**Autonomous floor scrubber-dryer**

**Who needs it**
- Cleaning contractors who look after shopping centres, stations and hospitals. They can't staff every night shift.
- They own their fleets, and have mechanics but no lifting gear on site.

**Work**
- Wet-scrubs hard indoor floors and dries them in the same pass, without a driver.
- At least 1,800 m² an hour on straight runs.
- Carries 70 L of clean and 50 L of dirty water.
- 24 V on board; 3 hours of scrubbing per charge at a mean draw of 850 W.
- Climbs wet 6 % ramps with full tanks.

**Size and mass**
- Passes a 900 mm doorway, and turns round in a 2,000 mm aisle.
- At most 1,400 mm long, and 1,350 mm high so that people see over it.
- At most 250 kg dry, for goods lifts.

**People around it**
- Slows to 0.3 m/s near obstacles. If it still touches someone, it stops before anything hard reaches them.
- One stop button halts everything that moves.
- Staff can push it aside with the key out.
- IEC 63327 applies.

**Care**
- The cleaner changes brushes, takes off the drying tool and rinses the dirty-water tank without tools.
- A mechanic reaches batteries and pump alone, with hand tools.
- Everything low down lives in water and detergent.

**Making and cost**
- 800 a year; a middle-priced machine.
- The maker builds machines from sheet metal with moulded bodies.
- Its moulds for large hollow pieces have two halves only, and its deburring drum takes steel up to 300 mm long.

**Design reasoning**

**What the water and the ramp ask for**

I budget 227 kg dry, so 347 kg with 120 L of water. A 6 % ramp then pulls back with 347 × 9.81 × 0.06 = 204 N. Rolling at 2 % adds 68 N, which makes 272 N. At 1.2 m/s, 1,800 m²/h needs a 417 mm path; a stock 510 mm disc brush gives 0.51 × 1.2 × 3,600 = 2,200 m²/h. Three hours at 850 W take 2,550 Wh.

**Three wheels and a clear middle**

Two driven wheels at the rear and a twin-wheel caster in front always stand firmly. A single driven and steered front wheel would need a steering drive, and would put all traction on the end that carries the least. With my layout the robot turns about its rear axle. The nose's corners lie 888 mm from the axle's middle, so it sweeps a circle of about 1,780 mm.

Geared motors would reach in between the rails, where the squeegee's arm and the cables run. Hub motors stay outside, but for their axles' ends. The rails stand 384 mm apart, and two batteries side by side take 353. The ramp asks 272 × 0.1 / 2 = 13.6 Nm of each wheel; the motors give 20 Nm rated and 45 peak. The 6.4 Nm to spare cover 128 N of drag from brush and squeegee. They carry 150 kg each, so the caster must take at least 47 kg. I expect about 110 kg there, against its rating of 200.

The chassis is a 5 mm plate on 8 mm rails. Tabs in slots locate the main pieces for welding.

**Three hours from the space of two batteries**

Lead-acid blocks of this size hold about 120 Ah. Used to 80 %, they give 24 × 120 × 0.8 / 850 = 2.7 h, before the loss from a fast discharge. Two 12.8 V, 150 Ah lithium iron phosphate blocks in the same case hold 3,840 Wh. Used to 90 %, that is 4.1 h, or 3.3 h once worn to 80 %. They cost more and need their own charger setting.

**A brush that presses by its weight**

An actuator that pushes the brush down would press harder on every bump. I let the deck lie on the floor instead. At about 27 kg it presses with 265 N. With a friction of 0.3 at a mean radius of 197 mm, the brush needs 15.7 Nm; its gear motor gives 27.

Four parallel links keep the deck level. A self-locking 750 N actuator lifts it 50 mm, and its pin has 45 mm of travel in slots. Run out, the floor may rise 20 mm or fall 25 under the brush. At the top of a 6 % ramp the floor rises by about 11 mm there.

The brush has a twist lock. Released from the raised deck it drops 50 mm, and its top then lies 6 mm under the splash ring, so it slides out sideways.

**Drying what the brush leaves, in curves too**

The squeegee's blades are 744 mm wide, well beyond the brush and the tyres. A rigid squeegee would leave water outside a bend, so this one trails from an upright pin and swings 15° each way against two springs. Two hand knobs hold it in slots that open rearward, so a snagged tip pulls it off. I estimate 150 N for that, to be tested. Beam, ribs and straps are stainless steel, as they stay wet. The blades are natural rubber, which is soft and cheap but swells in oil.

**Two tanks inside a dry shell**

The obvious way is to make the outer body itself the clean-water tank. But its flank grooves want a mould that parts on the centre line, while a tunnel over the batteries wants one that opens upward. Two halves can't do both. So shell, fresh tank and waste tank are three rotational mouldings in HDPE, which also suits 800 a year.

The fresh tank straddles the batteries. The waste tank hangs from the shell's top, where it drains by gravity and is rinsed through a hatch. The vacuum motor pulls 11.8 kPa on it. A plain front wall, 428 mm wide, about 370 high and 6 thick, would see 0.37 × 0.0118 × 370² / 6² = 17 MPa, too much for HDPE over hours. Flutes cut the flats to 175 mm and the stress to 5 MPa.

**Reaching the batteries without a hoist**

A side drawer would run into the rails and the fresh tank's legs, a rear one into the squeegee's actuator. So the whole upper body stands on a steel cradle and tips back 60° by the console's grips, once the tanks are drained and two M8 screws are out. Past its balance point its own weight holds it open, and two oil dampers slow it both ways. Someone lifting the console could still bring it down on hands at the batteries. So the service kit needs a steel stay, 685 mm long, between the left lock's two holes: a pin at its foot will stand in the chassis plate, and the lock's own screw will hold its top under the cradle. It isn't in the model yet, and its section has to be worked out. I estimate 175 N at the grips. Each battery weighs 15 kg. Master switch, breakers and charging inlet sit behind a flap in the front cover, and need no tipping.

**Seeing, touching and stopping**

Three lidars, six cameras, twelve ultrasonic sensors and two cliff sensors watch the surroundings. The rubber bumper has 25 mm of give ahead of its steel. Braking shifts load to the caster, and leaves about half of the weight on the braked wheels. From 0.3 m/s the robot would then stop in 0.3² / (2 × 0.6 × 0.5 × 9.81) = 15 mm on a dry floor, with friction 0.6. On a wet one, with 0.4, it would take 23 mm and leave the sensing only 7 ms. So the controller slows it to 0.2 m/s near obstacles. Down a wet 6 % ramp it then stops in 0.2² / (2 × (0.4 × 0.5 − 0.06) × 9.81) = 15 mm, which leaves about 50 ms.

The stop button opens a contactor that cuts wheels, brush, vacuum, lifts, pump and valve, and the wheel brakes close. A held button on the console releases them for pushing, with the key out too. With the batteries flat or the master switch off they would stay shut, so a reserve battery of 25.6 V and 1.5 Ah on the front frame feeds that button. At 5 A, the most that the breaker lets the brake coils draw, it lasts 1.5 / 5 × 60 = 18 minutes.

The electrics stand on a front frame. Their cables drop through a window in the chassis plate and run back beneath it. Only the main loom, the vacuum motor's lead and three hoses cross to the upper body, beside its hinge, with slack for tipping.

**Making 800 a year**

Mild steel is laser-cut, bent, welded and powder coated or zinc plated. Pieces too long for the drum are brushed where a hand meets them. Covers and skirts are injection moulded. Thermoformed ones would need cheaper tools, but their bosses, ribs and stud seats would have to be glued in. The price is a set of large tools with slides.

**Order of building**

Chassis, caster and bumper come first, then batteries, water line and lift actuators. The front frame follows with its electrics, then fascia and front cover, while a driver still reaches their screws from behind. The upper body is built on the bench and lowered on whole. Deck, side and rear skirts, wheels and squeegee go on last.

**Check against the brief**

The model that follows still lacks the stay described above, and the soft edges, the yoke's switch, the fold-down foot and the stainless parts called for below, and each of them holds up its release.

- Area rate: met on straight runs, 2,200 m²/h.
- Water: met, 70 and 50 L, though about 2 L of the clean water lie too low to reach the pump. If nearly all water is picked up, the waste tank needs emptying before the fresh one is dry.
- Running time: met, 4.1 h at 850 W, with 24 V on board.
- Ramp: motor torque met for weight and rolling, 13.6 of 20 Nm; the drag of brush and squeegee, which must stay under 128 N, and grip on wet floors are to be tested.
- Doorway: met. It is 790 mm wide, and at full swing a squeegee tip reaches 414 from the centre line.
- Aisle: met, 1,780 mm.
- Length and height: met, about 1,270 with the hose loop at full swing, and 1,210 mm.
- Mass: not shown. The budget of 227 kg leaves under a tenth, without the soft edges and the foot; the pieces' masses must be summed.
- Stop after touch: to be tested in front, where it takes 15 of 25 mm down a wet ramp, before the sensing delay; the delay, and how far the rubber really gives, are to be tested. Missed at the flanks and the rear, which have no bumper, so there only the sensors guard people. Soft switching edges must guard both, the rear one reaching out over the squeegee; their give has to be worked out within the doorway's width. At the squeegee's tips every wall would press such an edge, so a switch on the yoke must stop the robot once a caught tip shifts the beam. How small a shift must trip it has to be worked out; the push on a leg until then is to be tested.
- Stop button: it cuts every drive; brush and fan have no brake, so their run-down is to be tested.
- Pushing: the brakes release with the key out, and for at least 18 minutes with the batteries flat or the master switch off. The force isn't shown: rolling takes 68 N and a lowered brush up to 265 × 0.3 = 80 N; the squeegee's drag is to be measured.
- IEC 63327: to be tested.
- Care without tools: met, by the brush's twist lock, the squeegee's hand knobs and the hatch.
- Water and detergent: missed. The brush hub is bare aluminium, which alkaline cleaners attack, and the pivots' shoulder screws and the caster's fork are blackened steel, which rusts. All must become stainless; the sealing of low motors and sensors has to be specified.
- Service by one mechanic: missed. With the body tipped, I expect only about 30 kg left on the caster, so nobody may lean on the console. With the squeegee taken off, a fold-down foot behind the axle must reach the floor before the body tips, strong enough and far enough back for a mechanic's weight on the console. Its reach, its section and a hinge clear of the squeegee's yoke have to be worked out. The force at the grips is to be tested.
- Cost: not costed; the cover tools are the risk. Tools and pieces must be priced before release.

One more point is open: the brush's right edge lies 110 mm inside the squeegee's roller, so a strip along walls stays unscrubbed. The buyer must say whether that will do; if not, the deck must move outward.

design.py (build123d, millimetres) builds the pieces and their assembly, and ends with product, the parts list, where each made piece names the folder of its shop programs. Its other words: bodies: what moves as one, the first standing still; joins: how the copies of a body hold; joints: a tree, each at 0 in the pose drawn; after: joints that move first; stops: copies that meet at the end of a range; loops: pins that close a linkage; rolls: how it runs on the floor; springs: their two ends; cables: drawn only; order: each copy with the way it comes from, and how far; show: about six seconds of the product at work; comes_out: pulls right out; along: threaded on before the wire is fixed; carries: the load of its use; yearly: how many are made in a year; spec: the ratings, loads, sizes and flows of such a product; drives: what moves each axis. Part 1 of 5:

FILE: design.py
"""Autonomous floor scrubber-dryer. X is the robot's left, Y runs rearward from the drive axle, Z is up."""

import math
from contextlib import contextmanager
from functools import cache

from build123d import *


def around(radius, degrees, about=(0, 0)):
    return about[0] + radius * math.cos(math.radians(degrees)), about[1] + radius * math.sin(math.radians(degrees))


# ---------------------------------------------------------------- Sizes of the skin
# A facet is (a point on it, its outward direction). A corner is (u, v) or (u, v, radius).
TANK_WALL = 5  # rotomoulded polyethylene
WALL = 3.5  # moulded covers
COVE_R = 1.8  # in their inside corners: half the wall; thinner walls take half of theirs
GATE_RELIEF = (12, 0.8)  # width and depth of the notch that a rim has for its neighbour's gate stub
DRAFT = 0.015  # slope of moulded walls along the pull
CHASSIS_Z = 280  # top of the chassis plate

# Main body
BODY_FRONT, BODY_FLOOR = -551, 290
FLANK = ((290, -555, 300), (1, 0.06, 0.027))
BACK = ((0, 202, 830), (0.04, 1, 0.015))
HIP = ((291, -350, 290), (1, 0.033, 0.02))
HIP_BACK = ((0, 216, 290), (0.04, 1, 0.025))
RIM = ((0, -467, 1078), (0, -0.1, 1))
RIM_FRONT = ((0, -467, 1078), (0, -0.5, 1))
BACK_R, HIP_R, CREASE_R, EDGE_R = 62, 76, 22, 10
SHOULDER_SEAM = [(-102, 1300), (-102, 1022, 45), (88, 824, 60), (400, 819), (400, 1300)]
# A groove's station: its bottom x, y, z, the climb and the turn of its course, then width and depth of either wing.
VALLEY = [(276, -481, 180, 76, 0, 66, 16, 56, 20), (270, -459, 268, 76, 0, 66, 19, 58, 23), (264, -436, 360, 75, 0, 66, 21, 62, 27),
          (256, -405, 458, 70, 0, 64, 24, 68, 32), (249, -366, 543, 57, 0, 66, 25, 70, 36), (243, -315, 603, 38, 0, 74, 26, 70, 40),
          (237, -245, 640, 19, 0, 78, 25, 62, 44), (230, -150, 665, 12, 0, 72, 25, 58, 48), (222, -55, 684, 11, 0, 66, 27, 57, 52),
          (215, 30, 699, 9, 0, 62, 28, 55, 56), (209, 90, 708, 7, 4, 62, 29, 52, 60), (196, 132, 713, 3, 32, 62, 42, 50, 67),
          (165, 158, 714, 0, 68, 62, 40, 50, 45), (115, 167, 714, 0, 87, 62, 31, 50, 35), (50, 170, 714, 0, 88, 62, 31, 50, 35),
          (-30, 173, 714, 0, 88, 62, 31, 50, 35)]
ARCH = [(274, -221, 250, 76, 0, 42, 14, 13, 13), (271, -193, 349, 70, 0, 42, 14, 13, 13), (269, -166, 397, 48, 0, 54, 14, 13, 13),
        (267, -126, 423, 21, 0, 72, 14, 13, 13), (265, -60, 437, 9, 0, 80, 14, 13, 13), (262, 20, 449, 8, 0, 82, 14, 13, 13),
        (260, 68, 452, -4, 0, 82, 14, 13, 13), (259, 99, 439, -48, 0, 58, 14, 13, 13), (260, 113, 395, -82, 0, 36, 14, 13, 13),
        (261, 120, 330, -85, 0, 32, 14, 13, 13), (262, 126, 250, -86, 0, 30, 14, 13, 13)]
SPOUT_TOP = ((0, 252, 774), (0, 1, 1))
SPOUT_SIDE = ((52, 305, 722), (1, 0.3, -0.12))
SPOUT_CHIN = ((0, 307, 720), (0, 1, -0.55))  # runs into the back without a trough, which would lock the mould's halves
KICK_BAND = [((0, 220, 312), (0.04, 1, 0.025)), ((0, 219, 344), (0.04, 1, 0.5)), ((0, 220, 312), (0.04, 1, -0.5)), ((140, 214, 312), (0.5, 1, 0.025))]
LEVEL_TICKS, TICK = [(-158, z) for z in (368, 500, 632)], (26, 3, 1)  # beside the sight tube: length, width, depth
TICK_BAR = 20  # across each end of a tick
HOSE_BAY = [(-530, 1200), (-530, 524, 32), (-458, 524, 32), (-458, 860, 30), (-432, 890, 30), (-432, 1200)]
HOSE_BAY_X = -216
SIGHT_NOTCH = [(-186, 300), (-192, 152, 14), (-340, 146), (-340, 300)]
SIGHT_AT, SIGHT_Z = (-216, 171), (322, 777)
VALVE_BAY = [(-488, 200), (-486, 356, 14), (-400, 356, 14), (-398, 200)]
VALVE_BAY_X, TAP_AT, TAP_HOLE_D = -257, (-461, 332), 18
FLOOR_OPENING = [(190, -528, 20), (247, -500, 20), (247, 110, 12), (184, 110, 8), (184, 201, 10), (0, 201)]
BACK_OPENING = (350, 258, 25, (0, -4))  # in the slope under the shoulder housing
BODY_FEET = [(s * x, y) for s in (-1, 1) for x, y in ((228, -531), (213, 124))]
FILLER_D, DRAIN_AT, DRAIN_TOP = 104, (-494, 588), 1040
PRESS = 0.04  # a pressed spigot's radius over its hole's

# Hatch
SEAM_GAP = 5
HATCH_TOP, HATCH_FALL = [(-570, 1096), (-475, 1149, 90), (-273, 1174, 1500), (150, 1186)], 0.025  # on the centre line; the fall to each side
HATCH_FRONT = ((0, -541, 1042), (0, -1, -0.13))  # undercut, so that it swings past the front cover
HATCH_BACK = ((0, SHOULDER_SEAM[0][0], 1120), (0, 1, 0.03))
HATCH_BEVEL = ((262, -467, 1091), (1, -0.03, 0.95))
HATCH_FRONT_BEVEL = ((271, -549, 1050), (1, -0.42, 0.95))
TONGUE_HALF, TONGUE_END, TONGUE_FLOOR = 148, 48, 1152
TONGUE_SIDE = ((TONGUE_HALF, 0, TONGUE_FLOOR), (1, 0, DRAFT))
HATCH_RIBS = [(-390, 1140), (-322, 1148)]  # y and lower edge
SPINE_X = (-100, -50, 50, 100)  # ribs that carry the lid's weight into the hinges
HINGE_Y, HINGE_Z, RIDGE_R, RIDGE_HALF, HATCH_OPEN = 84, 1186, 22, 116, 90
RIDGE_END = ((RIDGE_HALF, 0, HINGE_Z - RIDGE_R), (1, 0, 0.01))

# Front cover. A row: z, y of the side crease, x and y of the ridge, y on the centre line.
COVER_BACK, COVER_FLOOR = -556, 330
NOSE = [(310, -758, 186, -830, -843), (380, -755, 188, -822, -834), (450, -752, 202, -803, -818), (520, -749, 221, -783, -799),
        (590, -746, 225, -774, -789), (670, -742, 225, -770, -786), (750, -738, 225, -767, -786), (830, -732, 224, -764, -786),
        (900, -720, 223, -757, -778), (955, -690, 222, -739, -760), (1000, -628, 221, -705, -726), (1040, -556, 220, -652, -672),
        (1078, -486, 219, -590, -609), (1120, -408, 218, -518, -536)]
FASCIA = [(-208, 1250), (-208, 515, 90), (-160, 418, 34), (160, 418, 34), (208, 515, 90), (208, 1250)]
CHEEK = [(74, 786, 12), (250, 812), (250, 540), (44, 540)]  # the hollows beside the T
CHEEK_FLOOR = ((70, -761, 786), (0.03, -1, 0.15))
STEM_FLOOR = ((0, -781, 494), (0, -1, -0.055))
STEM_END = [(-40, 680), (-31, 516, 10), (-17, 494, 8), (17, 494, 8), (31, 516, 10), (40, 680)]
SPINE = [(-740, 886), (-772, 890), (-777, 962, 30), (-752, 1030, 60), (-592, 1113, 20), (-540, 1115), (-540, 1000), (-700, 886)]
SPINE_HALF = 82
HOUSING_SEAM, SEAM_SIZE = [(116, 1250), (116, 915, 60), (68, 802, 10), (0, 802)], (2, 1.2)  # round the sensors' housing: width and depth
BROW_FRAME = (100, 30, 5)
BROW_TOP, BROW_FACE = ((0, -810, 856), (0, -1, 1)), ((0, -810, 856), (0, -1, -0.66))
EYE_AT, EYE_L, EYE_TURN = (149, -765.5, 859), 88, 5
STRIP_AT, STRIP_L, STRIP_W, STRIP_T = (0, -784, 655), 248, 8, 6
STRIP_PLAY = 0.3  # of each strip in its window, filled by the glue
# The lidar hood is a moulding of its own, bonded on
HOOD = [((0, -672, 1134), (0, -1, 0.06)), ((0, -666, 1135), (0, 0.06, 1)), ((0, -640, 1133), (0, 0.5, 1))]
HOOD_SIDE = ((21, -666, 1134), (1, -0.15, 0.42))
COWL = [((0, -672, 1094), (0, -0.36, 1)), ((0, -616, 1114), (0, 1, 0.8))]  # the hood's foot behind the lidar
COWL_SIDE = ((44, -672, 1094), (1, -0.1, 0.3))
FLAP_AT, FLAP_SIZE = (-639, 622), (88, 106, 12)
FLAP_OPENING, FLAP_STUDS, FLAP_STUD_D = (70, 96, 7, (4, 0)), [(-38, v) for v in (-30, 30)], 4  # the flap peels forward about two studs
BOSS_Y, BOSS_D, PILOT_D = -738, 8, 3.3  # for 4.2 screws from behind
COVER_BOSSES, STUD_Y = [(x, z) for x in (-216, 216) for z in (560, 840)], BOSS_Y - 5  # ball studs locate the cover
COVER_SCREWS = [(x, 770) for x in (-216, 216)]  # lock it from behind, where a driver gets only with the body tipped
FASCIA_BOSSES = [(x, z) for x in (-186, 186) for z in (560, 830)]

# Skirts and bumper
SKIRT_TOP, SKIRT_FLOOR, SKIRT_LEAN, SIDE_SKIRT_TOP = 298, 76, 0.02, CHASSIS_Z + WALL
SKIRT_PLAN = [(292, -400), (284, -755, 12), (187, -829, 14), (0, -841, 1500)]
SKIRT_ARCH = [(-637, 40), (-628, 150, 80), (-598, 220, 36), (-557, 221), (-556, 400), (0, 400), (0, 40)]
SLOT_WALL = [(262, -540), (256, -664, 10), (200, -678, 10), (166, -784, 14), (0, -796, 1000)]
SLOT_TOP, SLOT_RIB = 327, 2.6
SKIRT_BOSSES = [(x * s, y) for s in (-1, 1) for x, y in ((225, -590), (110, -770))]
SKIRT_HOLE_D = 6.5  # round M5 screws: takes up the moulding's shrinkage between its bosses
SIDE_PLAN = [(290, -600), (288, -532, 20), (269, -455, 20), (291, -394, 20), (288, -254, 20), (273, -212, 8), (284, -197, 8),
             (275, 106, 8), (265, 122, 8), (269, 148, 15), (234, 216, 40), (0, 228, 2000)]
SIDE_HEM = [(-553, 300), (-552, 221), (-300, 223, 60), (-215, 206, 80), (-134, 158, 12), (-104, 158, 6), (-62, 215, 70), (166, 219), (167, 300)]
REAR_HEM = [(167.6, 300), (168.6, 219), (260, 219), (260, 300)]
SKIRT_LEDGE = [(246, -620), (246, 140, 20), (205, 199, 20), (0, 199)]  # inner edge of the flange that lies on the chassis
SIDE_SCREWS, REAR_SCREWS = [(255, y) for y in range(-535, 81, 205)], [(x, 208) for x in (-110, 0, 110)]
BUMPER_Z, BUMPER_END, BUMPER_W = (50, 76), -634, 38
BUMPER_GIVE = 25  # rubber ahead of the steel; from 0.2 m/s, its speed near obstacles, the robot stops in 15 down a wet ramp
BUMPER_PLAN = [(318, BUMPER_END), (316, -782, 40), (205, -866, 44), (0, -881, 1500)]
SONAR_Z, SONAR_SIZE, LAMP_SIZE, STEM_D = 243, (52, 27), (50, 30, 13), 20
LAMP_DISH, SONAR_PAD = ((76, 40, 8), 1.4), ((78, 46), 1.4)  # size, and depth or height: round the front lamps and the rear sonars
LIDAR_D, CORNER_LIDAR = 60, (240, -717)

# Shoulder housing and console
SHOULDER_TOP = ((0, -97, 1173), (0, 0.015, 1))
SHOULDER_BEVEL = ((240, -97, 1124), (1, 0.06, 0.75))
CHANNEL_HALF, CHANNEL_Z = 152, 1142
CONSOLE_AT, CONSOLE_SLOPE = (0, 207, 1099), 53
CONSOLE_W, CONSOLE_H, CONSOLE_R, CONSOLE_DEPTH, BEZEL_H = 454, 228, 38, 44, 15
NECK_CHIN, NECK_SIDE = ((0, 198, 915), (0, 1, -0.62)), ((150, 198, 960), (1, 0.45, -0.1))
# Camera pods and beacon shelf are mouldings of their own, bonded on
POD_GATE, HOOD_GATE, GATE_HOLE_D = (65, 62), (0, 33.6), 3  # pin gates under the glued rims, and the hole that takes each stub
POD_FACE = ((281, 16, 948), (0.68, -0.52, -0.52))
POD_SIDES = [((245, -84, 1024), (0.25, -1, -0.1)), ((245, 2, 1056), (0.55, -0.25, 1)), ((245, 122, 935), (0.45, 1, -0.45)),
             ((245, 72, 1010), (0.7, 0.7, 0.65)), ((245, 0, 928), (0.35, -0.7, -0.68))]
BEACON_AT, BEACON_HOLE_D = (242, 23), 22.5
BEACON_SCREWS, INSERT_D = [around(24, a) for a in (0, 120, 240)], 5.5  # the hole for a flanged M4 nut
SHELF_TOP = ((*BEACON_AT, 1169), (0.01, 0, 1))
SHELF = [((242, 0, 1134), (0.06, 0, -1)), ((287, 0, 0), (1, 0, 0)), ((287, -12, 0), (0.75, -1, 0)), ((287, 60, 0), (0.5, 1, 0))]
CUP_D, CUP_DEPTH = 20, 12  # the recessed screws
SIDE_CUP, REAR_CUP = (-48, 1065), (100, 873)
GRIP_AT, GRIP_SIZE, GRIP_FLOOR = (192, -22), (32, 104, 10), -16
SCREEN_AT, SCREEN_SIZE, SCREEN_BODY = (0, 6), (247, 155), (235, 143)  # glass and module of a 10.1 inch 16:9 panel, lit over 223 x 125
PANEL_Z, PANEL = 10, [(-260, 150), (-260, 44), (-184, 44, 12), (-184, -76, 14), (184, -76, 14), (184, 36, 12), (260, 36), (260, 150)]
STOP_AT, KEY_AT, DIAL_AT, BUTTONS_AT = (-150, -42), (-186, 76), (184, 70), [(-146, 58), (140, 52), (146, -44)]
BEZEL_SCREWS = [(x, -94) for x in (-150, 0, 150)] + [(x, 94) for x in (-140, 0, 140)]
BACK_GATE_X, BEZEL_GATE_X = -40, 40  # both halves are gated on the rim that faces the floor
CONSOLE_SCREWS = [(x, y) for x in (-100, 100) for y in (-6, 56)]
CORNER_POCKET = [(-204, 1085, 14), (-204, 965, 14), (-300, 965), (-300, 1085)]
SIDE_CAMERA, CAMERA_BODY, CAMERA_EARS = (160, 48, 8), (90, 25, 25), 132  # face plate; depth camera; its two screws
HINGE_SCREWS = [(137, y) for y in (40, 60)]

# ---------------------------------------------------------------- Sizes of the running gear and the inside
WHEEL_D, TYRE_W, AXLE_D, AXLE_FLATS = 200, 58, 20, 16
AXLE_Z = WHEEL_D / 2
CASTER_Y, CASTER_TRAIL, CASTER_D, CASTER_H = -732, -35, 100, 128
CASTER_BOLTS = [(x, CASTER_Y + y) for x in (-40, 40) for y in (-30, 30)]

# Chassis
PLATE_T, RAIL_T, RAIL_X = 5, 8, 192  # the rails' inner faces
RAIL_TOP, RAIL_OUT = CHASSIS_Z - PLATE_T, RAIL_X + RAIL_T
PLATE_PLAN = [(186, -804, 10), (273, -742, 10), (274, -566, 8), (262, -552, 8), (262, 100, 20), (256, 150, 20), (224, 209, 25), (0, 219, 1000)]
BAY_X, BAY_Y = 177, (-272.5, 58.5)  # the plate's opening holds the batteries
PLATE_OPENING = [(-26, -492, 6), (26, -492, 6), (26, -440, 6), (84, -440, 6), (84, BAY_Y[0], 6), (BAY_X, BAY_Y[0], 4), (BAY_X, BAY_Y[1], 4), (66, BAY_Y[1], 6),
                 (66, 166, 8), (32, 166, 8), (32, 146, 6), (-32, 146, 6), (-32, 166, 8), (-146, 166, 10), (-146, BAY_Y[1], 6), (-BAY_X, BAY_Y[1], 4), (-BAY_X, BAY_Y[0], 4),
                 (-94, BAY_Y[0], 6), (-94, -440, 6), (-26, -440, 6)]
PLATE_WINDOW = (204, 84, 12, (0, -677))  # all cables leave the electrics through it, and run back under the plate
TAB_PLAY = 0.3  # welded plates find their places by tabs in slots
RAIL_TABS, RAIL_TAB_L = (-620, -330, 130), 40
CROSS_TAB, HANGER_TAB, POST_TAB = (150, 30), (124, 30), (-33, 12)  # middle and length
TOWER_TAB_L, LUG_TAB_L = 30, 16
HOSE_AT = (100, 131)  # the exhaust hose goes down on the left, the suction hose comes up on the right
CARRIER_Z, CARRIER_T = 66, 4  # the bumper's steel
RAIL = [(180, RAIL_TOP), (180, 240, 10), (56, 205, 20), (42, 72, 20), (-62, 72, 10), (-62, 205, 12), (-584, 205, 20),
        (-594, 150, 12), (-648, 140, 20), (-660, CARRIER_Z), (-800, CARRIER_Z), (-796, RAIL_TOP)]
CROSS_Y, CROSS_T, MOTOR_LEAD = -60, 6, (144, 105)
LOW_Z, LOOM_X, VACUUM_LEAD_X, LIFT_LEAD_X, FEED_X = 183, 52, -52, 24, -135  # where leads and water tube pass the cross member
GROMMETS = {"Grommet": (16, [MOTOR_LEAD, (-MOTOR_LEAD[0], MOTOR_LEAD[1]), (VACUUM_LEAD_X, LOW_Z), (LIFT_LEAD_X, LOW_Z)]),
            "Large grommet": (24, [(FEED_X, LOW_Z)])}  # hole and places
LOOM_D, LOOM_LANE, LOOM_WINDOW = 16, 104, (60, 36, 8)  # the finished loom's plug, 44 x 30, passes this window; a slit grommet then closes it
CLIFF_AT = (176, -768)
TRAY_Z, TRAY_Y, TRAY_T = 212, (-274, 60), 3
BATTERY, BATTERY_X, BATTERY_Y = (172, 330, 222), 90.5, -107  # a BCI group 31 case
CLAMP_BOLTS, TIE_L = [(0, BATTERY_Y + y) for y in (-110, 110)], 250
BATTERY_TOP, POST_Y, POST_H, SADDLE_Z = TRAY_Z + BATTERY[2], 135, 8, 462  # the fresh tank's saddle lies just above the posts
FRAME_HALF, FRAME_BACK, FRAME_T, FRAME_TOP = 150, -580, 3, 870
FRAME_Z = CHASSIS_Z + PLATE_T
FRAME_BOLTS = [(x, y) for x in (-120, 120) for y in (-715, -670)]

# Brush deck, drawn raised
DECK_AT, DECK_TOP, DECK_T, DECK_LIFT = (-30, -348), 150, 6, 50
SHROUD_R, SHROUD_Z, BRUSH_D = (275, 252), (56, 106), 510
RING_PADS, RING_PAD = (30, 150, 270), (36, 1.2)  # on the splash ring: angles; width and height
SHROUD_SCREWS = [around(232, a) for a in range(0, 360, 60)]
MOTOR_SCREWS = [around(70, a) for a in (45, 135, 225, 315)]
WATER_AT, DECK_ROLLER = around(100, 27), (-262, 12)
HUB_Z, HUB_D, SHAFT_D, KEY_W, LUG_R, TWIST = 100, 140, 20, 6, 52, 24
LINK_L, LINK_GAP, LINK_T, BLOCK_T = 180, 58, 6, 12
PIVOT_L, BUSH_GAP = 10, 1.5  # a shoulder screw's length; a bush's flange and 0.5 of play
LINK_X = RAIL_X - BLOCK_T - BUSH_GAP - LINK_T
TOWER_X = LINK_X - BUSH_GAP
LINK_ROOT = (-615, 170)
LINK_SLOPE = math.degrees(math.asin(DECK_LIFT / 2 / LINK_L))
LINK_TIP = around(LINK_L, LINK_SLOPE, LINK_ROOT)
ACTUATOR_L, ACTUATOR_TOP = 205, 425  # pin to pin when drawn in
DECK_ACTUATOR_Y, STROKE = -470, 75  # 50 to the floor; the rest frees the deck and follows the bristles' wear
SQUEEGEE_ACTUATOR_Y, SQUEEGEE_STROKE, SQUEEGEE_LIFT = 124, 50, 30
# Each rod's pin rides in two slotted lugs, so that deck and squeegee lie on the floor by their weight. With the rods run out,
# the floor may rise 20 and fall 25 under the brush, and rise 50 under the squeegee's wheels; a 1:12 ramp asks 15 and 25.
FLOAT, LUG_X, LUG_T = 45, 10.5, 4

# Squeegee, drawn as its blades touch the floor; they lay over by 3 before its wheels land
BEAM_Z, BEAM_T, BEAM_HALF, BLADE_T, RIB_T = 58, 6, 372, 3, 5
REAR_ARC, FRONT_ARC = (490, -212), (600, -382)  # radius and centre of the faces that the blades lie on
RIB_Z, STRAP_Z, STRAP_SCREW_Z = 24, (27, 53), 40
STRAP_SCREWS = (-330, -200, -66, 66, 200, 330)
KNOB_AT, ROLLER_AT, ROLLER_D = (133, 266), (350, 118), 90
BEAM_CORNER_R = 8  # keeps the beam's tips inside the wall rollers
# Two screws in the yoke tip the beam about the yoke's heel, under its knobs, 0.9 degrees a turn. They take out the arm's slope, so that the blades
# bear alike from tip to tip: 0.6 turns with new blades, 1.8 with blades that are 6 shorter
PITCH_AT, YOKE_HEEL = (112, 220), 286
STUB_AT, STUB_D, STUB_L, STUB_LEAN = (0, 251), 38, 50, 15  # it ends at the chamber's roof, and leans back so that the lifted hose clears the skirt
TRAIL_AT, TRAIL_D, FORK_T, LAY_OVER = (232, 300), 62, 3, 3
TRAIL_SET = (-2, 6)  # each axle is clamped in an upright slot, which sets the blades' lay-over and follows their wear
TRAIL_Z = TRAIL_D / 2 + LAY_OVER
YOKE_Z, YOKE_T, SWING, STOP_R = BEAM_Z + BEAM_T, 6, 15, 85  # from 19 degrees the blades would meet the drive wheels
ARM_PIVOT, ARM_HALF, ARM_T, ARM_Z = (-32, 110), 50, 5, 71.5
SPRING_Y, SPRING_X, SPRING_Z = 45, 140, 92

# The upper body with both tanks stands on a cradle. Drained, and with two screws out, it is tipped back by the console's grips, and lays open batteries,
# fuse and water line. Its weight holds it shut or open
TILT_AT, TILT = (189, 320), 60
CRADLE_T, SPAR_T, SPAR_X, LEAF_X = 3, 6, 179, 160.5  # a spar's inner face beside the batteries, and at the hinge
CRADLE_Z, PEDESTAL_X = BODY_FLOOR - CRADLE_T, LEAF_X + SPAR_T + BUSH_GAP
CRADLE_PLAN = [(258, -548, 8), (258, 96, 10), (244, 136, 8), (187, 136, 6), (187, 60), (SPAR_X, 60), (SPAR_X, -528, 10), (0, -528)]
LOCK_AT, CRADLE_FEET = (226, -495), [(226, -300), (226, -100), (234, 120)]
SPAR_TABS, SPAR_TAB_L, JOGGLE_Y = (-420, -200, 20), 40, (68, 92)
SPAR = [(100, BODY_FLOOR), (100, 324, 4), (126, 324, 8), (150, 310, 20), (199, 310, 9.9), (199, 330, 9.9), (150, 372, 30), (140, 550, 13), (112, 550, 13), (112, 460),
        (100, 360), (60, 360), (-120, 330), (-465, 304, 6), (-465, BODY_FLOOR)]
STRUT_FOOT, STRUT_TOP, STRUT_X, STRUT_STROKE, WELD_BOSS = (112, 312), (126, 536), 148, 80, (16, 25)
STRUT_L = math.dist(STRUT_FOOT, STRUT_TOP)
TILT_STOP, TILT_STOPPED = (around(45, angle, TILT_AT) for angle in (170, 170 - TILT))  # a boss in each spar, which lands on the pedestal's horn
HORN_Y = TILT_STOPPED[0] + WELD_BOSS[0] / 2
PEDESTAL = [(99, CHASSIS_Z), (160, CHASSIS_Z), (163, 296, 6), (180, 310, 8), (199, 310, 9.9), (196, 372, 5), (HORN_Y, 372, 3), (HORN_Y, 350, 4), (160, 336, 8), (156, 316, 6),
            (130, 316, 6), (124, 325, 6), (99, 325, 10)]
PEDESTAL_BOLTS = [(PEDESTAL_X + BLOCK_T / 2, y) for y in (108, 150)]

# Tanks
RIVET_NUT_HOLE, RIVET_NUT_HEAD = 9, 1.5
INSERT_HOLE, INSERT_FLANGE = 16, (24, 3)
FRESH_Y, FRESH_TOP, FRESH_HALF = (-440, 105), 750, 240  # 70 litres, a tank of its own inside the body as the mould has two halves only
TUNNEL_X, LEG_END = (183, 189), (70, 480)  # the tunnel's flanks have 2 degrees of draft; y and top of the step behind the legs
FRESH_SECTION = [(TUNNEL_X[0], SADDLE_Z, 20), (TUNNEL_X[1], BODY_FLOOR, 10), (FRESH_HALF, BODY_FLOOR, 10), (FRESH_HALF, 578, 40), (190, FRESH_TOP), (0, FRESH_TOP)]
FRESH_STEP, FRESH_NOSE_Z = (-122, 684), 474  # ahead of the step its top lies under the waste tank; its nose overhangs the legs
FRESH_BEVEL = 15  # on its top rear edge, under the air hoses' bends
FRESH_NOSE = [(-110, FRESH_Y[0]), (-110, -524), (186, -524), (300, -468)]  # leaves room for the drain hose
FRESH_BOLTS = [(x, y) for x in (-215, 215) for y in (-400, -30)]
FRESH_DRAINS = [(x, -190) for x in (-216, 216)]  # a plug under each leg, reached from below
# The waste tank hangs by its flange on the body's rim, just under the hatch, so its gasket's height depends on no other moulding.
# Flutes and beads leave no flat wider than 175 for the vacuum to press on
WASTE_PLAN = [(211, -128, 30), (-211, -128, 30), (-227, -378, 30), (-196, -422, 25), (-196, -524, 30), (232, -524, 30)]
WASTE_WALL, WASTE_FLOOR, WASTE_GAP, FLANGE_W, FLANGE_H = 6, FRESH_STEP[1] + 5, 4, 14, 22
WASTE_FULL = DRAIN_TOP - 15  # 50 litres: the level switch ends the run under the stowed hose's mouth, 49 before the float ball would shut
LEVEL_CRANK = 69  # from the level switch's stem up to its float
FLUTE_DEPTH, FLUTE_FLANK = 20, 14
FLUTES = {0: [(211, 180)], 1: [(130, 24)], 4: [(140, 24), (280, 24)], 5: [(135, 24), (265, 24)]}  # by wall: distance along it and root width; the first is the motor's pocket
FLOOR_BEADS = [(24, 290, 10, (x, -326)) for x in (-76, 70)]  # seen from below
WASTE_MOUTH, WASTE_PEGS = (340, 270, 40, (0, -292)), [(x, 1051) for x in (-150, 150)]
VACUUM_Z, INLET_X, WASTE_DRAIN = 920, -140, (-138, DRAIN_AT[0])
PINCER_HOLE_D, PINCER_HOLE_AT = 76, (WASTE_DRAIN[0], WASTE_FLOOR - 18)  # sawn in the body's front wall, ahead of the drain hose's clip
PIPE_D, PIPE_HOLE, BOSS_HOLE, G_HALF = 40, 50, 26, (20.955, 1.814)  # G1/2: diameter and pitch
VACUUM_STUDS, VACUUM_LEG = [around(85, a) for a in (30, 150, 270)], 55
FILL_Z, FILL_D, FILL_HOLE, DRAIN_D, DRAIN_X = 692, 58, 50, 38, -243
HOOP_T, HOOP_HALF, HOOP_BACK = 5, 148, 182.5  # the console's bracket
HOOP_BOLTS, ANGLE_REACH, BRACKET_BOLT_Z = (-110, 110), 36, 1085

# Electrics on the front frame: middle x and z, then width, height and depth
UNITS = {"Wheel drive": ((-58, 352), (150, 97, 32)), "Contactor": ((88, 340), (60, 56, 62)), "Motor drive": ((-66, 468), (130, 90, 36)),
         "Converter": ((96, 600), (66, 74, 32)), "Computer": ((-42, 730), (176, 116, 54)),
         "Battery guard": ((88, 420), (60, 44, 30)), "Loom socket": ((98, 700), (44, 50, 30)),
         "Reserve battery": ((95, 503), (70, 90, 44))}
BOARD_AT, BOARD_SIZE, BOARD_HOLES, BOARD_GAP = (-52, 594), (170, 110), [(x, y) for x in (-79, 79) for y in (-49, 49)], 8
BOARD_PLUGS = {**{name: (18 * n - 60, -46) for n, name in enumerate(("Wheel drive", "Right bus", "Motor drive", "Cliff sensors", "Bumper", "Left bus", "Contactor"))},
               **{name: (18 * n - 60, 46) for n, name in enumerate(("Lights", "Computer", "Beacon", "Floats", "Charger", "Stop loop", "Console"))},
               **{name: (76, 17 * n - 34) for n, name in enumerate(("Valve", "Pump", "Deck lift", "Squeegee lift", "Supply"))}}
MAST_SCREWS, CLINCH_D = [(x, z) for x in (-28, 28) for z in (830, 858)], 5.4
# The service panel lies behind the flap: master switch, breaker buttons and charging inlet are reached from outside, without tools
SERVICE_X, SERVICE_T, SERVICE_HALF, SERVICE_Z, SERVICE_FOOT = -248, 2, 56, (544, 746), 22
SERVICE_UNITS = {"Breaker block": ((0, 64), (84, 66, 48)), "Master switch": ((0, 3), (56, 52, 45)), "Charging inlet": ((0, -35), (44, 22, 36))}
BREAKER_BUTTONS, SWITCH_NECK_D, INLET_MOUTH = [(u, -26) for u in (-24, -8, 8, 24)], 40, (40, 18, 3)
SERVICE_WINDOW = (56, 150, 12, (-659, 656))  # in the frame's side, for the panel's cables
ALL_UNITS = UNITS | SERVICE_UNITS


# ---------------------------------------------------------------- Drawing aids
def inset(corners, t):
    """The same corners, t further inside."""
    spots = [Vector(c[0], c[1]) for c in corners]
    hand = math.copysign(1, sum(a.cross(b).Z for a, b in zip(spots, spots[1:] + spots[:1])))
    moved = []
    for i, corner in enumerate(corners):
        a, b = (spots[i] - spots[i - 1]).normalized(), (spots[(i + 1) % len(spots)] - spots[i]).normalized()
        spot = spots[i] + Vector(-a.Y - b.Y, a.X + b.X) * (hand * t / (1 + a.dot(b)))
        radius = max(corner[2] - t * hand * math.copysign(1, a.cross(b).Z), 0.6) if len(corner) > 2 else 0
        moved.append((spot.X, spot.Y, radius) if radius else (spot.X, spot.Y))
    return moved


def outline(corners, plane=Plane.XY):
    """A closed wire through the corners, each rounded to its radius."""
    spots, runs, edges = [plane.from_local_coords((c[0], c[1], 0)) for c in corners], [], []
    for i, (corner, spot) in enumerate(zip(corners, spots)):
        a, b = (spots[i - 1] - spot).normalized(), (spots[(i + 1) % len(spots)] - spot).normalized()
        half, radius = math.radians(a.get_angle(b)) / 2, corner[2] if len(corner) > 2 else 0
        back, crown = radius / math.tan(half), radius / math.sin(half) - radius
        runs.append((spot + a * back, spot + (a + b).normalized() * crown, spot + b * back) if radius else (spot,))
    for run, following in zip(runs, runs[1:] + runs[:1]):
        if len(run) == 3:
            edges.append(Edge.make_three_point_arc(*run))
        if (following[0] - run[-1]).length > 1e-6:
            edges.append(Edge.make_line(run[-1], following[0]))
    return Wire(edges)


def prism(corners, plane, start, end):
    return Solid.extrude(Face(outline(corners, plane.offset(start))), plane.z_dir * (end - start))


def tapered(corners, plane, start, end, t):
    """A prism that is t smaller all round at its end."""
    return Solid.make_loft([outline(corners, plane.offset(start)), outline(inset(corners, t), plane.offset(end))], True)


def oblong(w, h, r=0, at=(0, 0)):
    return [(at[0] + u * w / 2, at[1] + v * h / 2, *([r] if r else [])) for u, v in ((-1, -1), (1, -1), (1, 1), (-1, 1))]


def whole(half):
    """A plan from its left half, which ends on the centre line."""
    return half[:-1] + half[-1:] * (len(half[-1]) > 2) + [(-c[0], *c[1:]) for c in half[-2::-1]]


def tabs(middles, length, root, tip):
    """The corners of tabs along an edge, in the order of their middles."""
    way = math.copysign(length / 2, middles[-1] - middles[0])
    return [(u + s * way, v) for u in middles for s, v in ((-1, root), (-1, tip), (1, tip), (1, root))]


def slot(w, h, at):
    return oblong(w + TAB_PLAY, h + TAB_PLAY, at=at)


def pair(*facets):
    return [((s * p[0], *p[1:]), (s * n[0], *n[1:])) for p, n in facets for s in (1, -1)]


def facet_plane(facet, t=0, x_dir=None):
    return Plane(facet[0], x_dir=x_dir, z_dir=facet[1]).offset(-t)


def faceted(facets, t=0):
    """What lies at least t inside all facets."""
    solid = Solid.make_box(2000, 2400, 2000, Plane((-1000, -1300, -400)))
    for facet in facets:
        solid = solid.split(facet_plane(facet, t), Keep.BOTTOM)
    return solid.solid()


def lies_on(edge, facet, t=0):
    return all(abs(facet_plane(facet, t).to_local_coords(edge @ k).Z) < 0.01 for k in (0, 0.5, 1))


def blended(solid, radius, t, *creases):
    """Rounds the creases where two of the given facets meet."""
    return solid.fillet(radius - t, [e for e in solid.edges() if any(lies_on(e, a, t) and lies_on(e, b, t) for a, b in creases)]).solid()


def facet_x(facet, y, z):
    (px, py, pz), (nx, ny, nz) = facet
    return px - (ny * (y - py) + nz * (z - pz)) / nx


def on_facet(facet, spot, along):
    """The plane of a facet where a line through the spot meets it, with its x level."""
    return Plane(facet_plane(facet).intersect(Axis(spot, along)), x_dir=Vector(0, 0, 1).cross(Vector(facet[1])), z_dir=facet[1])


def beyond(facet):
    return faceted([(facet[0], tuple(-v for v in facet[1]))])


def oval(w, h, at=(0, 0)):
    return oblong(w, h, min(w, h) / 2, at)


def rod(d, start, end):
    way = Vector(end) - Vector(start)
    return Solid.make_cylinder(d / 2, way.length, Plane(start, z_dir=way))


def seat(form, spot, along):
    """The tangent plane, with its x level, where a line through the spot meets the form."""
    point, normal = min(form.find_intersection_points(Axis(spot, along)), key=lambda hit: (hit[0] - Vector(spot)).length)
    return Plane(point, x_dir=Vector(0, 0, 1).cross(normal), z_dir=normal)


def spot_on(plane, x, y, z=0):
    return Plane(plane.from_local_coords((x, y, z)), plane.x_dir, plane.z_dir)


def bores(holes):
    """Cutters for holes given as (plane of the mouth, diameter, depth)."""
    return [rod(d, at.offset(2).origin, at.offset(-depth).origin) for at, d, depth in holes]


def cutouts(openings):
    """Cutters for openings given as (plane, corners, from, to)."""
    return [prism(corners, plane, start, end) for plane, corners, start, end in openings]


def folded(line, t):
    """The section of sheet t thick along a middle line, bent to an inner radius of t."""
    spots, sides = [Vector(*p) for p in line], []
    ways = [(b - a).normalized() for a, b in zip(spots, spots[1:])]
    for hand in HANDS:
        side = []
        for spot, a, b in zip(spots, ways[:1] + ways, ways + ways[-1:]):
            corner = spot + Vector(-a.Y - b.Y, a.X + b.X) * (hand * t / 2 / (1 + a.dot(b)))
            turn = a.cross(b).Z * hand
            side.append((corner.X, corner.Y, *([] if abs(turn) < 1e-9 else [t if turn > 0 else 2 * t])))
        sides.append(side)
    return sides[0] + sides[1][::-1]


def turned(corners):
    """A body of revolution about Z from corners (radius, z)."""
    return Solid.revolve(Face(outline(corners, Plane.XZ)), 360, Axis.Z)


def ring(inner_d, outer_d, z0, z1):
    return turned([(inner_d / 2, z0), (outer_d / 2, z0), (outer_d / 2, z1), (inner_d / 2, z1)])


def hexagon(flats):
    return [around(flats / math.sqrt(3), a) for a in range(0, 360, 60)]


def tube(points, outer_d, inner_d, bend_r):
    """A hose along straight runs that are joined by bends."""
    spots, edges = [Vector(p) for p in points], []
    start = spots[0]
    for before, spot, after in zip(spots, spots[1:], spots[2:]):
        a, b = (before - spot).normalized(), (after - spot).normalized()
        back = bend_r / math.tan(math.radians(a.get_angle(b)) / 2)
        edges += [Edge.make_line(start, spot + a * back), Edge.make_tangent_arc(spot + a * back, -a, start := spot + b * back)]
    mouth = Plane(spots[0], z_dir=spots[1] - spots[0])
    section = Face(Wire.make_circle(outer_d / 2, mouth), [Wire.make_circle(inner_d / 2, mouth)])
    return Solid.sweep(section, Wire([*edges, Edge.make_line(start, spots[-1])]))


def other_side(shape):
    return shape.mirror(Plane.YZ)


HANDS = (1, -1)  # left, right
FRONT = Plane.XZ  # x across, z up, and its normal points forward
SIDE = Plane.YZ
CONSOLE = Plane(CONSOLE_AT, x_dir=(-1, 0, 0), z_dir=(0, math.sin(math.radians(CONSOLE_SLOPE)), math.cos(math.radians(CONSOLE_SLOPE))))


# ---------------------------------------------------------------- Outer forms; each takes t, the depth below its skin
def groove(stations, t, root_r, reach):
    """The V-shaped cutter that runs through the stations."""
    sections = []
    for x, y, z, climb, turn, upper_w, upper_d, lower_w, lower_d in stations:
        climb, turn = math.radians(climb), math.radians(turn)
        out, ahead = Vector(math.cos(turn), math.sin(turn), 0), Vector(-math.sin(turn), math.cos(turn), 0)
        across = Vector(0, 0, math.cos(climb)) - ahead * math.sin(climb)
        up, low = Vector(upper_w, upper_d) * reach[0], Vector(-lower_w, lower_d) * reach[1]
        top = max(up.Y, low.Y) + 25
        vee = [(low.X, low.Y), (0, 0, root_r), (up.X, up.Y), (up.X, top), (low.X, top)]
        sections.append(outline(inset(vee, -t), Plane((x, y, z), x_dir=across, z_dir=across.cross(out))))
    return Solid.make_loft(sections)


def softened(solid, radius, where=lambda spot: True):
    """Rounds all sharp edges whose middle lies where asked."""
    beside = {}
    for face in solid.faces():
        for edge in face.edges():
            beside.setdefault(edge, []).append(face)
    is_sharp = lambda spot, faces: faces[0].normal_at(spot).get_angle(faces[-1].normal_at(spot)) > 20
    return solid.fillet(radius, [edge for edge, faces in beside.items() if where(edge @ 0.5) and is_sharp(edge @ 0.5, faces)]).solid()


def coved(solid, radius, where, hollow=False):
    """Rounds a moulding's inside corners whose middle lies where asked: the outward creases of its core, or the hollow ones of its skin."""
    beside, creases = {}, []
    for face in solid.faces():
        for edge in face.edges():
            beside.setdefault(edge, []).append(face)
    for edge, faces in beside.items():
        if where(edge @ 0.5):
            a, b = (face.normal_at(edge @ 0.5) for face in (faces[0], faces[-1]))
            if a.get_angle(b) > 40 and (a.cross(b).dot(edge % 0.5) < 0) == hollow:
                creases.append(edge)
    return solid.solid().fillet(radius, creases).solid()


def tank_edges(solid, t, outer_r, root_r):
    """Rounds a tank's sharp edges, t below its skin: the hollow ones to root_r, the others to outer_r."""
    beside = {}
    for face in solid.faces():
        for edge in face.edges():
            beside.setdefault(edge, []).append(face)
    turns = {edge: faces[0].normal_at(edge @ 0.5) - faces[-1].normal_at(edge @ 0.5) for edge, faces in beside.items()}
    roots = [edge for edge, turn in turns.items() if turn.length > 0.35 and solid.is_inside(edge @ 0.5 + turn * 0.2)]
    return softened(solid.fillet(root_r + t, roots).solid() if roots else solid, outer_r - 0.85 * t)


def grooved(solid, cutter, radius):
    """The solid less the cutter, with the groove's long edges blended."""
    cut = solid.cut(cutter).solid()
    return cut.fillet(radius, [e for e in new_edges(solid, cutter, combined=cut) if e.length > 300]).solid()

@cache
def body_form(t=0):
    edge_r = EDGE_R - 0.86 * t  # corners mould a little thicker
    front, floor = ((0, BODY_FRONT, 0), (0, -1, 0)), ((0, 0, BODY_FLOOR), (0, 0, -1))
    upper = blended(faceted([FLANK, BACK, front, floor, RIM, RIM_FRONT], t), BACK_R, t, (FLANK, BACK))
    upper = blended(upper, 60, t, (RIM, RIM_FRONT)).split(Plane.YZ, Keep.TOP)
    hip = blended(faceted([HIP, HIP_BACK, front, floor], t), HIP_R, t, (HIP, HIP_BACK))
    below_valley = [(s[1], s[2]) for s in VALLEY[:12]] + [(300, VALLEY[-1][2]), (300, VALLEY[0][2])]
    half = upper.fuse(hip & prism(below_valley, SIDE, 0, 400)).solid()
    half = grooved(half, groove(VALLEY, t, 6, (1.3, 1.3)), CREASE_R - t)
    half = grooved(half, groove(ARCH, t, 5, (1.4, 1.5)), 13 - t)
    spout = faceted([SPOUT_TOP, SPOUT_SIDE, SPOUT_CHIN, ((0, 130, 0), (0, -1, 0))], t)
    spout = blended(spout, 12, t, (SPOUT_SIDE, SPOUT_CHIN), (SPOUT_TOP, SPOUT_SIDE), (SPOUT_TOP, SPOUT_CHIN)).split(Plane.YZ, Keep.TOP)
    half = half.fuse(spout).solid().cut(prism(inset(SHOULDER_SEAM, -t), SIDE, -10, 400)).solid()
    half = softened(half, 6 + 0.8 * t, lambda p: 1 < p.X < 110 and p.Y > 160 and 500 < p.Z < 812)  # the spout's root
    half = softened(half, edge_r, lambda p: p.X > 1 and (p.Z > 813 or p.Y < -540 and p.Z > 400))
    half = softened(half, edge_r, lambda p: p.X > 1 and p.Z < BODY_FLOOR + t + 0.1)
    half = half.fuse(faceted([*KICK_BAND, ((0, 190, 0), (0, -1, 0)), ((0, 0, 300 - t), (0, 0, -1))], t).split(Plane.YZ, Keep.TOP)).solid()
    bay = prism(inset(HOSE_BAY, -t), SIDE, -330, HOSE_BAY_X + t)
    bay = bay.fillet(10 + t, bay.faces().sort_by(Axis.X)[-1].edges().filter_by(lambda e: e.center().Z < 1190))
    notch = prism(inset(SIGHT_NOTCH, -t), Plane.XY, 200, SIGHT_Z[1] + 19 + t)
    notch = notch.fillet(6 + t, notch.faces().sort_by(Axis.Z)[-1].edges().filter_by(lambda e: e.center().X > -320 and e.center().Y < 280))
    right = softened(other_side(half).cut(bay).solid(), edge_r - 1, lambda p: p.X < -1 and p.Y < -400)
    right = softened(right.cut(notch).solid(), edge_r - 1, lambda p: p.X < -170 and p.Y > 100)
    valve_bay = prism(inset(VALVE_BAY, -t), SIDE, -330, VALVE_BAY_X + t)
    valve_bay = valve_bay.fillet(5 + t, valve_bay.faces().sort_by(Axis.X)[-1].edges().filter_by(lambda e: e.center().Z > 210))
    right = softened(right.cut(valve_bay).solid(), 7 - 0.6 * t, lambda p: p.X < -240 and -500 < p.Y < -385 and p.Z < 370)
    return half.fuse(right).clean().solid()


def under_rim(t=0):
    """What lies at least t below the body's top."""
    return blended(faceted([RIM, RIM_FRONT], t), 60, t, (RIM, RIM_FRONT))


@cache
def hatch_form(t=0):
    profile = inset([(HATCH_TOP[0][0], 1000), *HATCH_TOP, (HATCH_TOP[-1][0], 1000)], t)
    crown = Solid.extrude(Face(outline(profile, SIDE)), (330, 0, -330 * HATCH_FALL))
    sides = blended(faceted([HATCH_BEVEL, HATCH_FRONT_BEVEL, HATCH_BACK], t), 120, t, (HATCH_BEVEL, HATCH_FRONT_BEVEL))
    half = softened((crown & sides).solid(), 40 - t, lambda p: 150 < p.X < 300 and -560 < p.Y < -125 and p.Z > 1090)
    half = blended(half.split(facet_plane(FLANK, t), Keep.BOTTOM).solid(), 8, t, (FLANK, HATCH_BEVEL))
    tongue = crown & faceted([TONGUE_SIDE, ((0, TONGUE_END, TONGUE_FLOOR), (0, 1, DRAFT)), ((0, -150, 0), (0, -1, 0))], t)
    ridge = [(HINGE_Y + s * (RIDGE_R + lean), z, *r) for s, lean, z, *r in ((-1, 2, 1050), (1, 2, 1050), (1, 0, HINGE_Z + RIDGE_R, RIDGE_R), (-1, 0, HINGE_Z + RIDGE_R, RIDGE_R))]
    neck = (crown & faceted([((0, HINGE_Y, 0), (0, 1, 0)), ((0, 0, 0), (0, -1, 0))])).fuse(prism(inset(ridge, t), SIDE, 0, 200))
    half = half.fuse(tongue, neck.split(facet_plane(RIDGE_END, t), Keep.BOTTOM)).clean().solid()
    return half.fuse(other_side(half)).clean().solid()


@cache
def nose_form(t=0):
    """The front cover and the fascia as one body."""
    sections = []
    for i, (z, crease_y, ridge_x, ridge_y, centre_y) in enumerate(NOSE):
        before, after = NOSE[max(i - 1, 0)], NOSE[min(i + 1, len(NOSE) - 1)]
        sink = t * (math.hypot(1, (after[3] - before[3]) / (after[0] - before[0])) - 1)
        side = lambda y: facet_x(FLANK, COVER_BACK, z) + 0.025 * (y - COVER_BACK)
        crown_r = 0.75 * ridge_x ** 2 / (ridge_y - centre_y)
        half = [(side(-300), -300), (side(crease_y), crease_y + sink, 22), (ridge_x, ridge_y + sink, 14), (0, centre_y + sink, crown_r)]
        sections.append(outline(inset(whole(half), t), Plane.XY.offset(z)))
    return Solid.make_loft(sections)


def fascia_window(gap=0):
    return prism(inset(FASCIA, gap), FRONT, 500, 950)


def hollow(corners, plane, depth, spread, t):
    """A cutter for a recess whose floor lies on the plane, and whose walls spread."""
    floor = inset(corners, -t * (math.hypot(1, spread) - spread))
    return tapered(floor, plane, -t, depth, -(depth + t) * spread)


def on_front(corners, plane):
    """Corners given as x and z, as they lie on a plane that faces forward."""
    spots = [plane.to_local_coords(plane.intersect(Axis((c[0], 0, c[1]), (0, 1, 0)))) for c in corners]
    return [(s.X, s.Y, *c[2:]) for s, c in zip(spots, corners)]


UP_CAMERA = Plane((0, -750, 992), x_dir=(1, 0, 0), z_dir=(0, -1, 0.3))
MONO_CAMERA = Plane((0, -758, 928), x_dir=(1, 0, 0), z_dir=(0, -1, 0))
DOWN_CAMERA = Plane((0, -797, 836), x_dir=(1, 0, 0), z_dir=BROW_FACE[1])
EYES = [Plane((s * EYE_AT[0], *EYE_AT[1:]), x_dir=(1, s * math.tan(math.radians(EYE_TURN)), 0),
              z_dir=(s * math.tan(math.radians(EYE_TURN)), -1, 0)) for s in HANDS]


@cache
def fascia_form(t=0):
    cheek_plane = on_facet(CHEEK_FLOOR, CHEEK_FLOOR[0], (0, 1, 0))
    cheek = hollow(on_front(CHEEK, cheek_plane), cheek_plane, 34, 0.75, t)
    stem_plane = facet_plane(STEM_FLOOR, x_dir=(1, 0, 0))
    stem_end = hollow(on_front(STEM_END, stem_plane), stem_plane, 50, 0.8, t)
    panel = nose_form(t).cut(cheek, other_side(cheek)).cut(stem_end)
    top, foot = inset(SPINE, t), inset(SPINE, t + 36)
    spine = Solid.make_loft([outline(c, SIDE.offset(x)) for c, x in ((foot, t / 2 - SPINE_HALF - 28), (top, t / 2 - SPINE_HALF),
                                                                    (top, SPINE_HALF - t / 2), (foot, SPINE_HALF + 28 - t / 2))], True)
    brow = faceted([BROW_TOP, BROW_FACE, *pair(((58, -810, 856), (1, -0.62, -0.3))), ((0, -750, 0), (0, 1, 0))], t)
    recesses = [hollow(oblong(132, 34, 8), UP_CAMERA, 30, 0.4, t), hollow(oblong(150, 22, 6), MONO_CAMERA, 30, 0.4, t),
                *(hollow(oval(EYE_L + 4, 12), eye.offset(0.5), 12, 0.6, t) for eye in EYES)]
    return panel.fuse(spine).fuse(brow).cut(*recesses).solid()


def skirt_form(plan, top, floor, lean, t=0):
    return tapered(inset(whole(plan), t), Plane.XY, top - t, floor, -(top - t - floor) * lean)


@cache
def shoulder_form(t=0):
    desk = (tuple(CONSOLE.offset(-CONSOLE_DEPTH).origin), tuple(CONSOLE.z_dir))
    ends = [((0, -130, 0), (0, -1, 0)), ((0, 0, 790), (0, 0, -1))]
    cap = faceted([*pair(FLANK, BACK, SHOULDER_BEVEL), SHOULDER_TOP, *ends], t)
    cap = blended(cap, 24, t, *zip(pair(FLANK), pair(SHOULDER_BEVEL)), *((side, SHOULDER_TOP) for side in pair(SHOULDER_BEVEL)))
    cap = cap.split(facet_plane(desk, t), Keep.BOTTOM).solid()
    corner = blended(faceted([*pair(FLANK, BACK), *ends], t), BACK_R, t, *zip(pair(FLANK), pair(BACK)))
    neck = faceted([desk, NECK_CHIN, *pair(NECK_SIDE), ((0, 150, 0), (0, -1, 0))], t)
    channel = faceted([((0, -97, CHANNEL_Z), (0, -DRAFT, -1)), *pair(((CHANNEL_HALF, -97, 0), (1, -DRAFT, 0)))], -t)
    pocket = tapered(inset(CORNER_POCKET, -t), FRONT, t - 132, -220, -3)
    return (cap & corner).fuse(neck).cut(channel, pocket).clean().solid()


def pod_form(t=0):
    pod = faceted([POD_FACE, *POD_SIDES, ((205, 0, 0), (-1, 0, 0))], t)
    return pod.fillet(7 - t, pod.edges().filter_by(lambda e: e.center().X > 215)).solid()


def shelf_form(t=0):
    return blended(faceted([SHELF_TOP, *SHELF, ((170, 0, 0), (-1, 0, 0))], t), 16, t, SHELF[1:3], SHELF[1::2])


def hood_form(t=0):
    floor = ((0, 0, 1040), (0, 0, -1))
    hood, cowl = faceted([*HOOD, *pair(HOOD_SIDE), floor], t), faceted([HOOD[0], *COWL, *pair(COWL_SIDE), floor], t)
    hood = blended(hood, 14, t, *((HOOD[0], side) for side in pair(HOOD_SIDE)))
    return hood.fuse(blended(cowl, 8, t, *((HOOD[0], side) for side in pair(COWL_SIDE)))).clean().solid()


# ---------------------------------------------------------------- Main body
BACK_SLOPE = Plane((0, -7, 923), x_dir=(-1, 0, 0), z_dir=(0, SHOULDER_SEAM[1][1] - SHOULDER_SEAM[2][1], SHOULDER_SEAM[2][0] - SHOULDER_SEAM[1][0]))
BODY_STEP = Plane((0, SHOULDER_SEAM[0][0], 0), x_dir=(-1, 0, 0), z_dir=(0, 1, 0))  # the upright wall behind the waste tank
SPOUT = Plane(SPOUT_TOP[0], x_dir=(-1, 0, 0), z_dir=SPOUT_TOP[1])
LEDGE = Plane((0, 150, 824 - 5 * 62 / 312), x_dir=(1, 0, 0), z_dir=(0, SHOULDER_SEAM[2][1] - SHOULDER_SEAM[3][1], SHOULDER_SEAM[3][0] - SHOULDER_SEAM[2][0]))
SIDE_CUPS = [on_facet(side, (0, *SIDE_CUP), (1, 0, 0)) for side in pair(FLANK)]
ANGLES = [Plane(cup.origin, x_dir=(s, 0, FLANK[1][2]), z_dir=(-FLANK[1][2], 0, s)) for s, cup in zip(HANDS, SIDE_CUPS)]
ANGLE_STEP = SHOULDER_SEAM[0][0] - SIDE_CUP[0]
ANGLE_BOLTS = [Plane(at.from_local_coords((-ANGLE_REACH, ANGLE_STEP, 0)), z_dir=(0, 1, 0)) for at in ANGLES]


def body_openings():
    """Routed after moulding: (plane, corners, from, to)."""
    return [(Plane((0, 0, BODY_FLOOR), (1, 0, 0), (0, 0, -1)), [(c[0], -c[1], *c[2:]) for c in whole(FLOOR_OPENING)], 2, -9),
            (Plane.XY.offset(1118), inset(WASTE_PLAN, -WASTE_GAP), 2, -78),
            (BACK_SLOPE, oblong(*BACK_OPENING), 12, -12)]


def body_nut_seats():
    feet = [Plane((x, y, BODY_FLOOR), z_dir=(0, 0, -1)) for x, y in BODY_FEET]
    step = [spot_on(BODY_STEP, x, BRACKET_BOLT_Z) for x in HOOP_BOLTS] + ANGLE_BOLTS
    return feet + step + [spot_on(LEDGE, x, 0) for x in HOOP_BOLTS]


def sight_seats():
    (x0, y0, _), (x1, y1) = SIGHT_NOTCH[1:3]
    return [on_facet(((x0, y0, 0), (y1 - y0, x0 - x1, 0)), (*SIGHT_AT, z), (y1 - y0, x0 - x1, 0)) for z in SIGHT_Z]


CLIP_SEAT = Plane((HOSE_BAY_X, DRAIN_AT[0], 952), x_dir=(0, -1, 0), z_dir=(-1, 0, 0))


def body_holes():
    return [*((at, RIVET_NUT_HOLE, 8) for at in body_nut_seats()), *((at, 12.5, 8) for at in sight_seats()), (CLIP_SEAT, RIVET_NUT_HOLE, 8),
            (Plane((HOSE_BAY_X, *DRAIN_AT), z_dir=(-1, 0, 0)), 50, 8), (Plane((VALVE_BAY_X, *TAP_AT), z_dir=(-1, 0, 0)), TAP_HOLE_D, 8),
            *((spot_on(BODY_STEP, *p), 10.5, 8) for p in WASTE_PEGS), (spot_on(FRONT, *PINCER_HOLE_AT, -BODY_FRONT), PINCER_HOLE_D, 8), (SPOUT, FILLER_D - 12, 8)]


LEVEL_FACE = on_facet(pair(HIP_BACK)[1], (LEVEL_TICKS[0][0], 0, LEVEL_TICKS[0][1]), (0, 1, 0))
LEVELS = [z - LEVEL_TICKS[0][1] for _, z in LEVEL_TICKS]
TICK_STROKES = [stroke for v in LEVELS for stroke in ((*TICK[:2], (0, v)), *((TICK[1], TICK_BAR, (s * (TICK[0] - 2) / 2, v)) for s in HANDS))]


def make_main_body():
    with BuildPart() as part:
        add(body_form())
        add(body_form(TANK_WALL), mode=Mode.SUBTRACT)
        add([*cutouts(body_openings()), *bores(body_holes())], mode=Mode.SUBTRACT)
        add([prism(oval(*stroke), LEVEL_FACE, 1, -TICK[2]) for stroke in TICK_STROKES], mode=Mode.SUBTRACT)
    return part.part


# ---------------------------------------------------------------- Moulded covers: a form, less the room that the core makes, less trims
def shell(form, room, trims, holes=()):
    with BuildPart() as part:
        add(form)
        for cutter in (room, *trims, *bores(holes)):
            add(cutter, mode=Mode.SUBTRACT)
    return part.part


def boss(at, height, d=BOSS_D):
    """A post that widens from its top face, the plane, down to its root."""
    return Solid.make_cone(d / 2, d / 2 + 0.01 * height, height, at.reverse())


def pilot(at, depth, d=PILOT_D):
    return Solid.make_cone(d / 2 + 0.1, d / 2 - 0.1, depth + 1, at.offset(1).reverse())


HINGE_BOLTS = [around(13, a) for a in (35, 145)]
HINGE_KEEPER = (-26, -22)  # a screw that holds each hinge plate while the hatch is put on


def hinge_plate_seats(spots):
    return [Plane((s * RIDGE_HALF, HINGE_Y + y, HINGE_Z + z), z_dir=(s, 0, 0)) for s in HANDS for y, z in spots]


def hatch_holes():
    return [*((at, 5.5, 6) for at in hinge_plate_seats(HINGE_BOLTS)), *((at, 4.5, 6) for at in hinge_plate_seats([HINGE_KEEPER]))]


def hatch_mould():
    mouth = [(*tuple(WASTE_RIM.from_local_coords((x, y, GASKET_T)))[:2], r) for x, y, r in oblong(*WASTE_MOUTH[:3])]
    seal = tapered(inset(mouth, -6.1), Plane.XY, 1080, 1190, -1.1).cut(tapered(inset(mouth, -3.9), Plane.XY, 1079, 1191, 1.1))
    seal = seal.cut(under_rim(GASKET_SQUEEZE - GASKET_T - FLANGE_H))  # bears on the gasket
    ribs = [prism([(y - 0.9, z), (y + 0.9, z), (y + 1.4, z + 50), (y - 1.4, z + 50)], SIDE, -260, 260) for y, z in HATCH_RIBS]
    ribs += [prism([(x - 1, TONGUE_FLOOR - 2), (x + 1, TONGUE_FLOOR - 2), (x + 1.6, 1210), (x - 1.6, 1210)], FRONT, -HINGE_Y - 30, -HATCH_RIBS[1][0]) for x in SPINE_X]
    under_tongue = faceted([((0, 0, TONGUE_FLOOR), (0, 0, 1)), ((0, -110, 0), (0, -1, 0)), *pair(((TONGUE_HALF + 1, 0, TONGUE_FLOOR), (1, 0, 0.07)))])  # steel shuts on steel at 4 degrees
    return hatch_form(), hatch_form(WALL).cut(seal, *ribs), [under_rim(-SEAM_GAP), under_tongue, beyond(HATCH_FRONT)]


def make_hatch():
    return shell(*hatch_mould(), hatch_holes())


def nose_room(form, screw_spots, stud_spots=()):
    """The room behind a front moulding, with its screw bosses."""
    tops = [Plane((x, y, z), z_dir=(0, 1, 0)) for spots, y in ((screw_spots, BOSS_Y), (stud_spots, STUD_Y)) for x, z in spots]
    depths = [(seat(form, top.origin, (0, -1, 0)).origin - top.origin).length for top in tops]
    return form.cut(*(boss(top, d + 12).cut(pilot(top, d)) for top, d in zip(tops, depths)))


def behind_cover():
    return beyond(((0, COVER_BACK, 0), (0, 1, 0)))


FLAP_SEAT = Plane((-facet_x(FLANK, COVER_BACK, FLAP_AT[1]) - 0.025 * (FLAP_AT[0] - COVER_BACK), *FLAP_AT), x_dir=(-0.025, 1, 0), z_dir=(-1, -0.025, FLANK[1][2]))


def flap_holes():
    return [(spot_on(FLAP_SEAT, *p), FLAP_STUD_D, 6) for p in FLAP_STUDS]


def flap_window():
    return prism(oblong(*FLAP_OPENING), Plane(FLAP_SEAT.origin, x_dir=(0, 1, 0), z_dir=(-1, 0, 0)), -7, 100)


def cover_mould():
    floor = beyond(((0, COVER_BACK, COVER_FLOOR + 1), (0, 0.01, -1)))
    return nose_form(), nose_room(nose_form(WALL), COVER_SCREWS, COVER_BOSSES), [behind_cover(), floor, fascia_window()]


def make_front_cover():
    form, room, trims = cover_mould()
    return shell(form, room, [*trims, flap_window()], flap_holes())


def make_service_flap():
    """Its lip is squeezed in the cover's opening; its studs are pulled through the cover."""
    opening, r, back = oblong(*FLAP_OPENING), FLAP_STUD_D / 2 - 0.05, -WALL - 0.2
    stud = turned([(0, 1), (r, 1), (r, back), (r + 0.5, back - 0.2), (1, back - 3), (0, back - 3)])
    with BuildPart() as part:
        add(tapered(oblong(*FLAP_SIZE), Plane.XY, 0, 3, 0.1))
        add(tapered(inset(opening, -0.3), Plane.XY, 0, -5, 0.4).cut(tapered(inset(opening, 2.2), Plane.XY, 1, -6, -0.3)))
        add([stud.translate((*p, 0)) for p in FLAP_STUDS])
    return part.part


LIDAR_SEAT = Plane((0, -704, 1030 + 48 * 83 / 160), x_dir=(1, 0, 0), z_dir=(0, -83, 160))
STRIP = Plane(STRIP_AT, x_dir=(0, 0, 1), z_dir=(0, -1, 0))


def window(corners, plane, pull, reach=14):
    """A window that the mould's steel passes through along the pull."""
    way = Vector(pull).normalized() * reach
    return Solid.extrude(Face(outline(corners, plane)).translate(-way), way * 2)
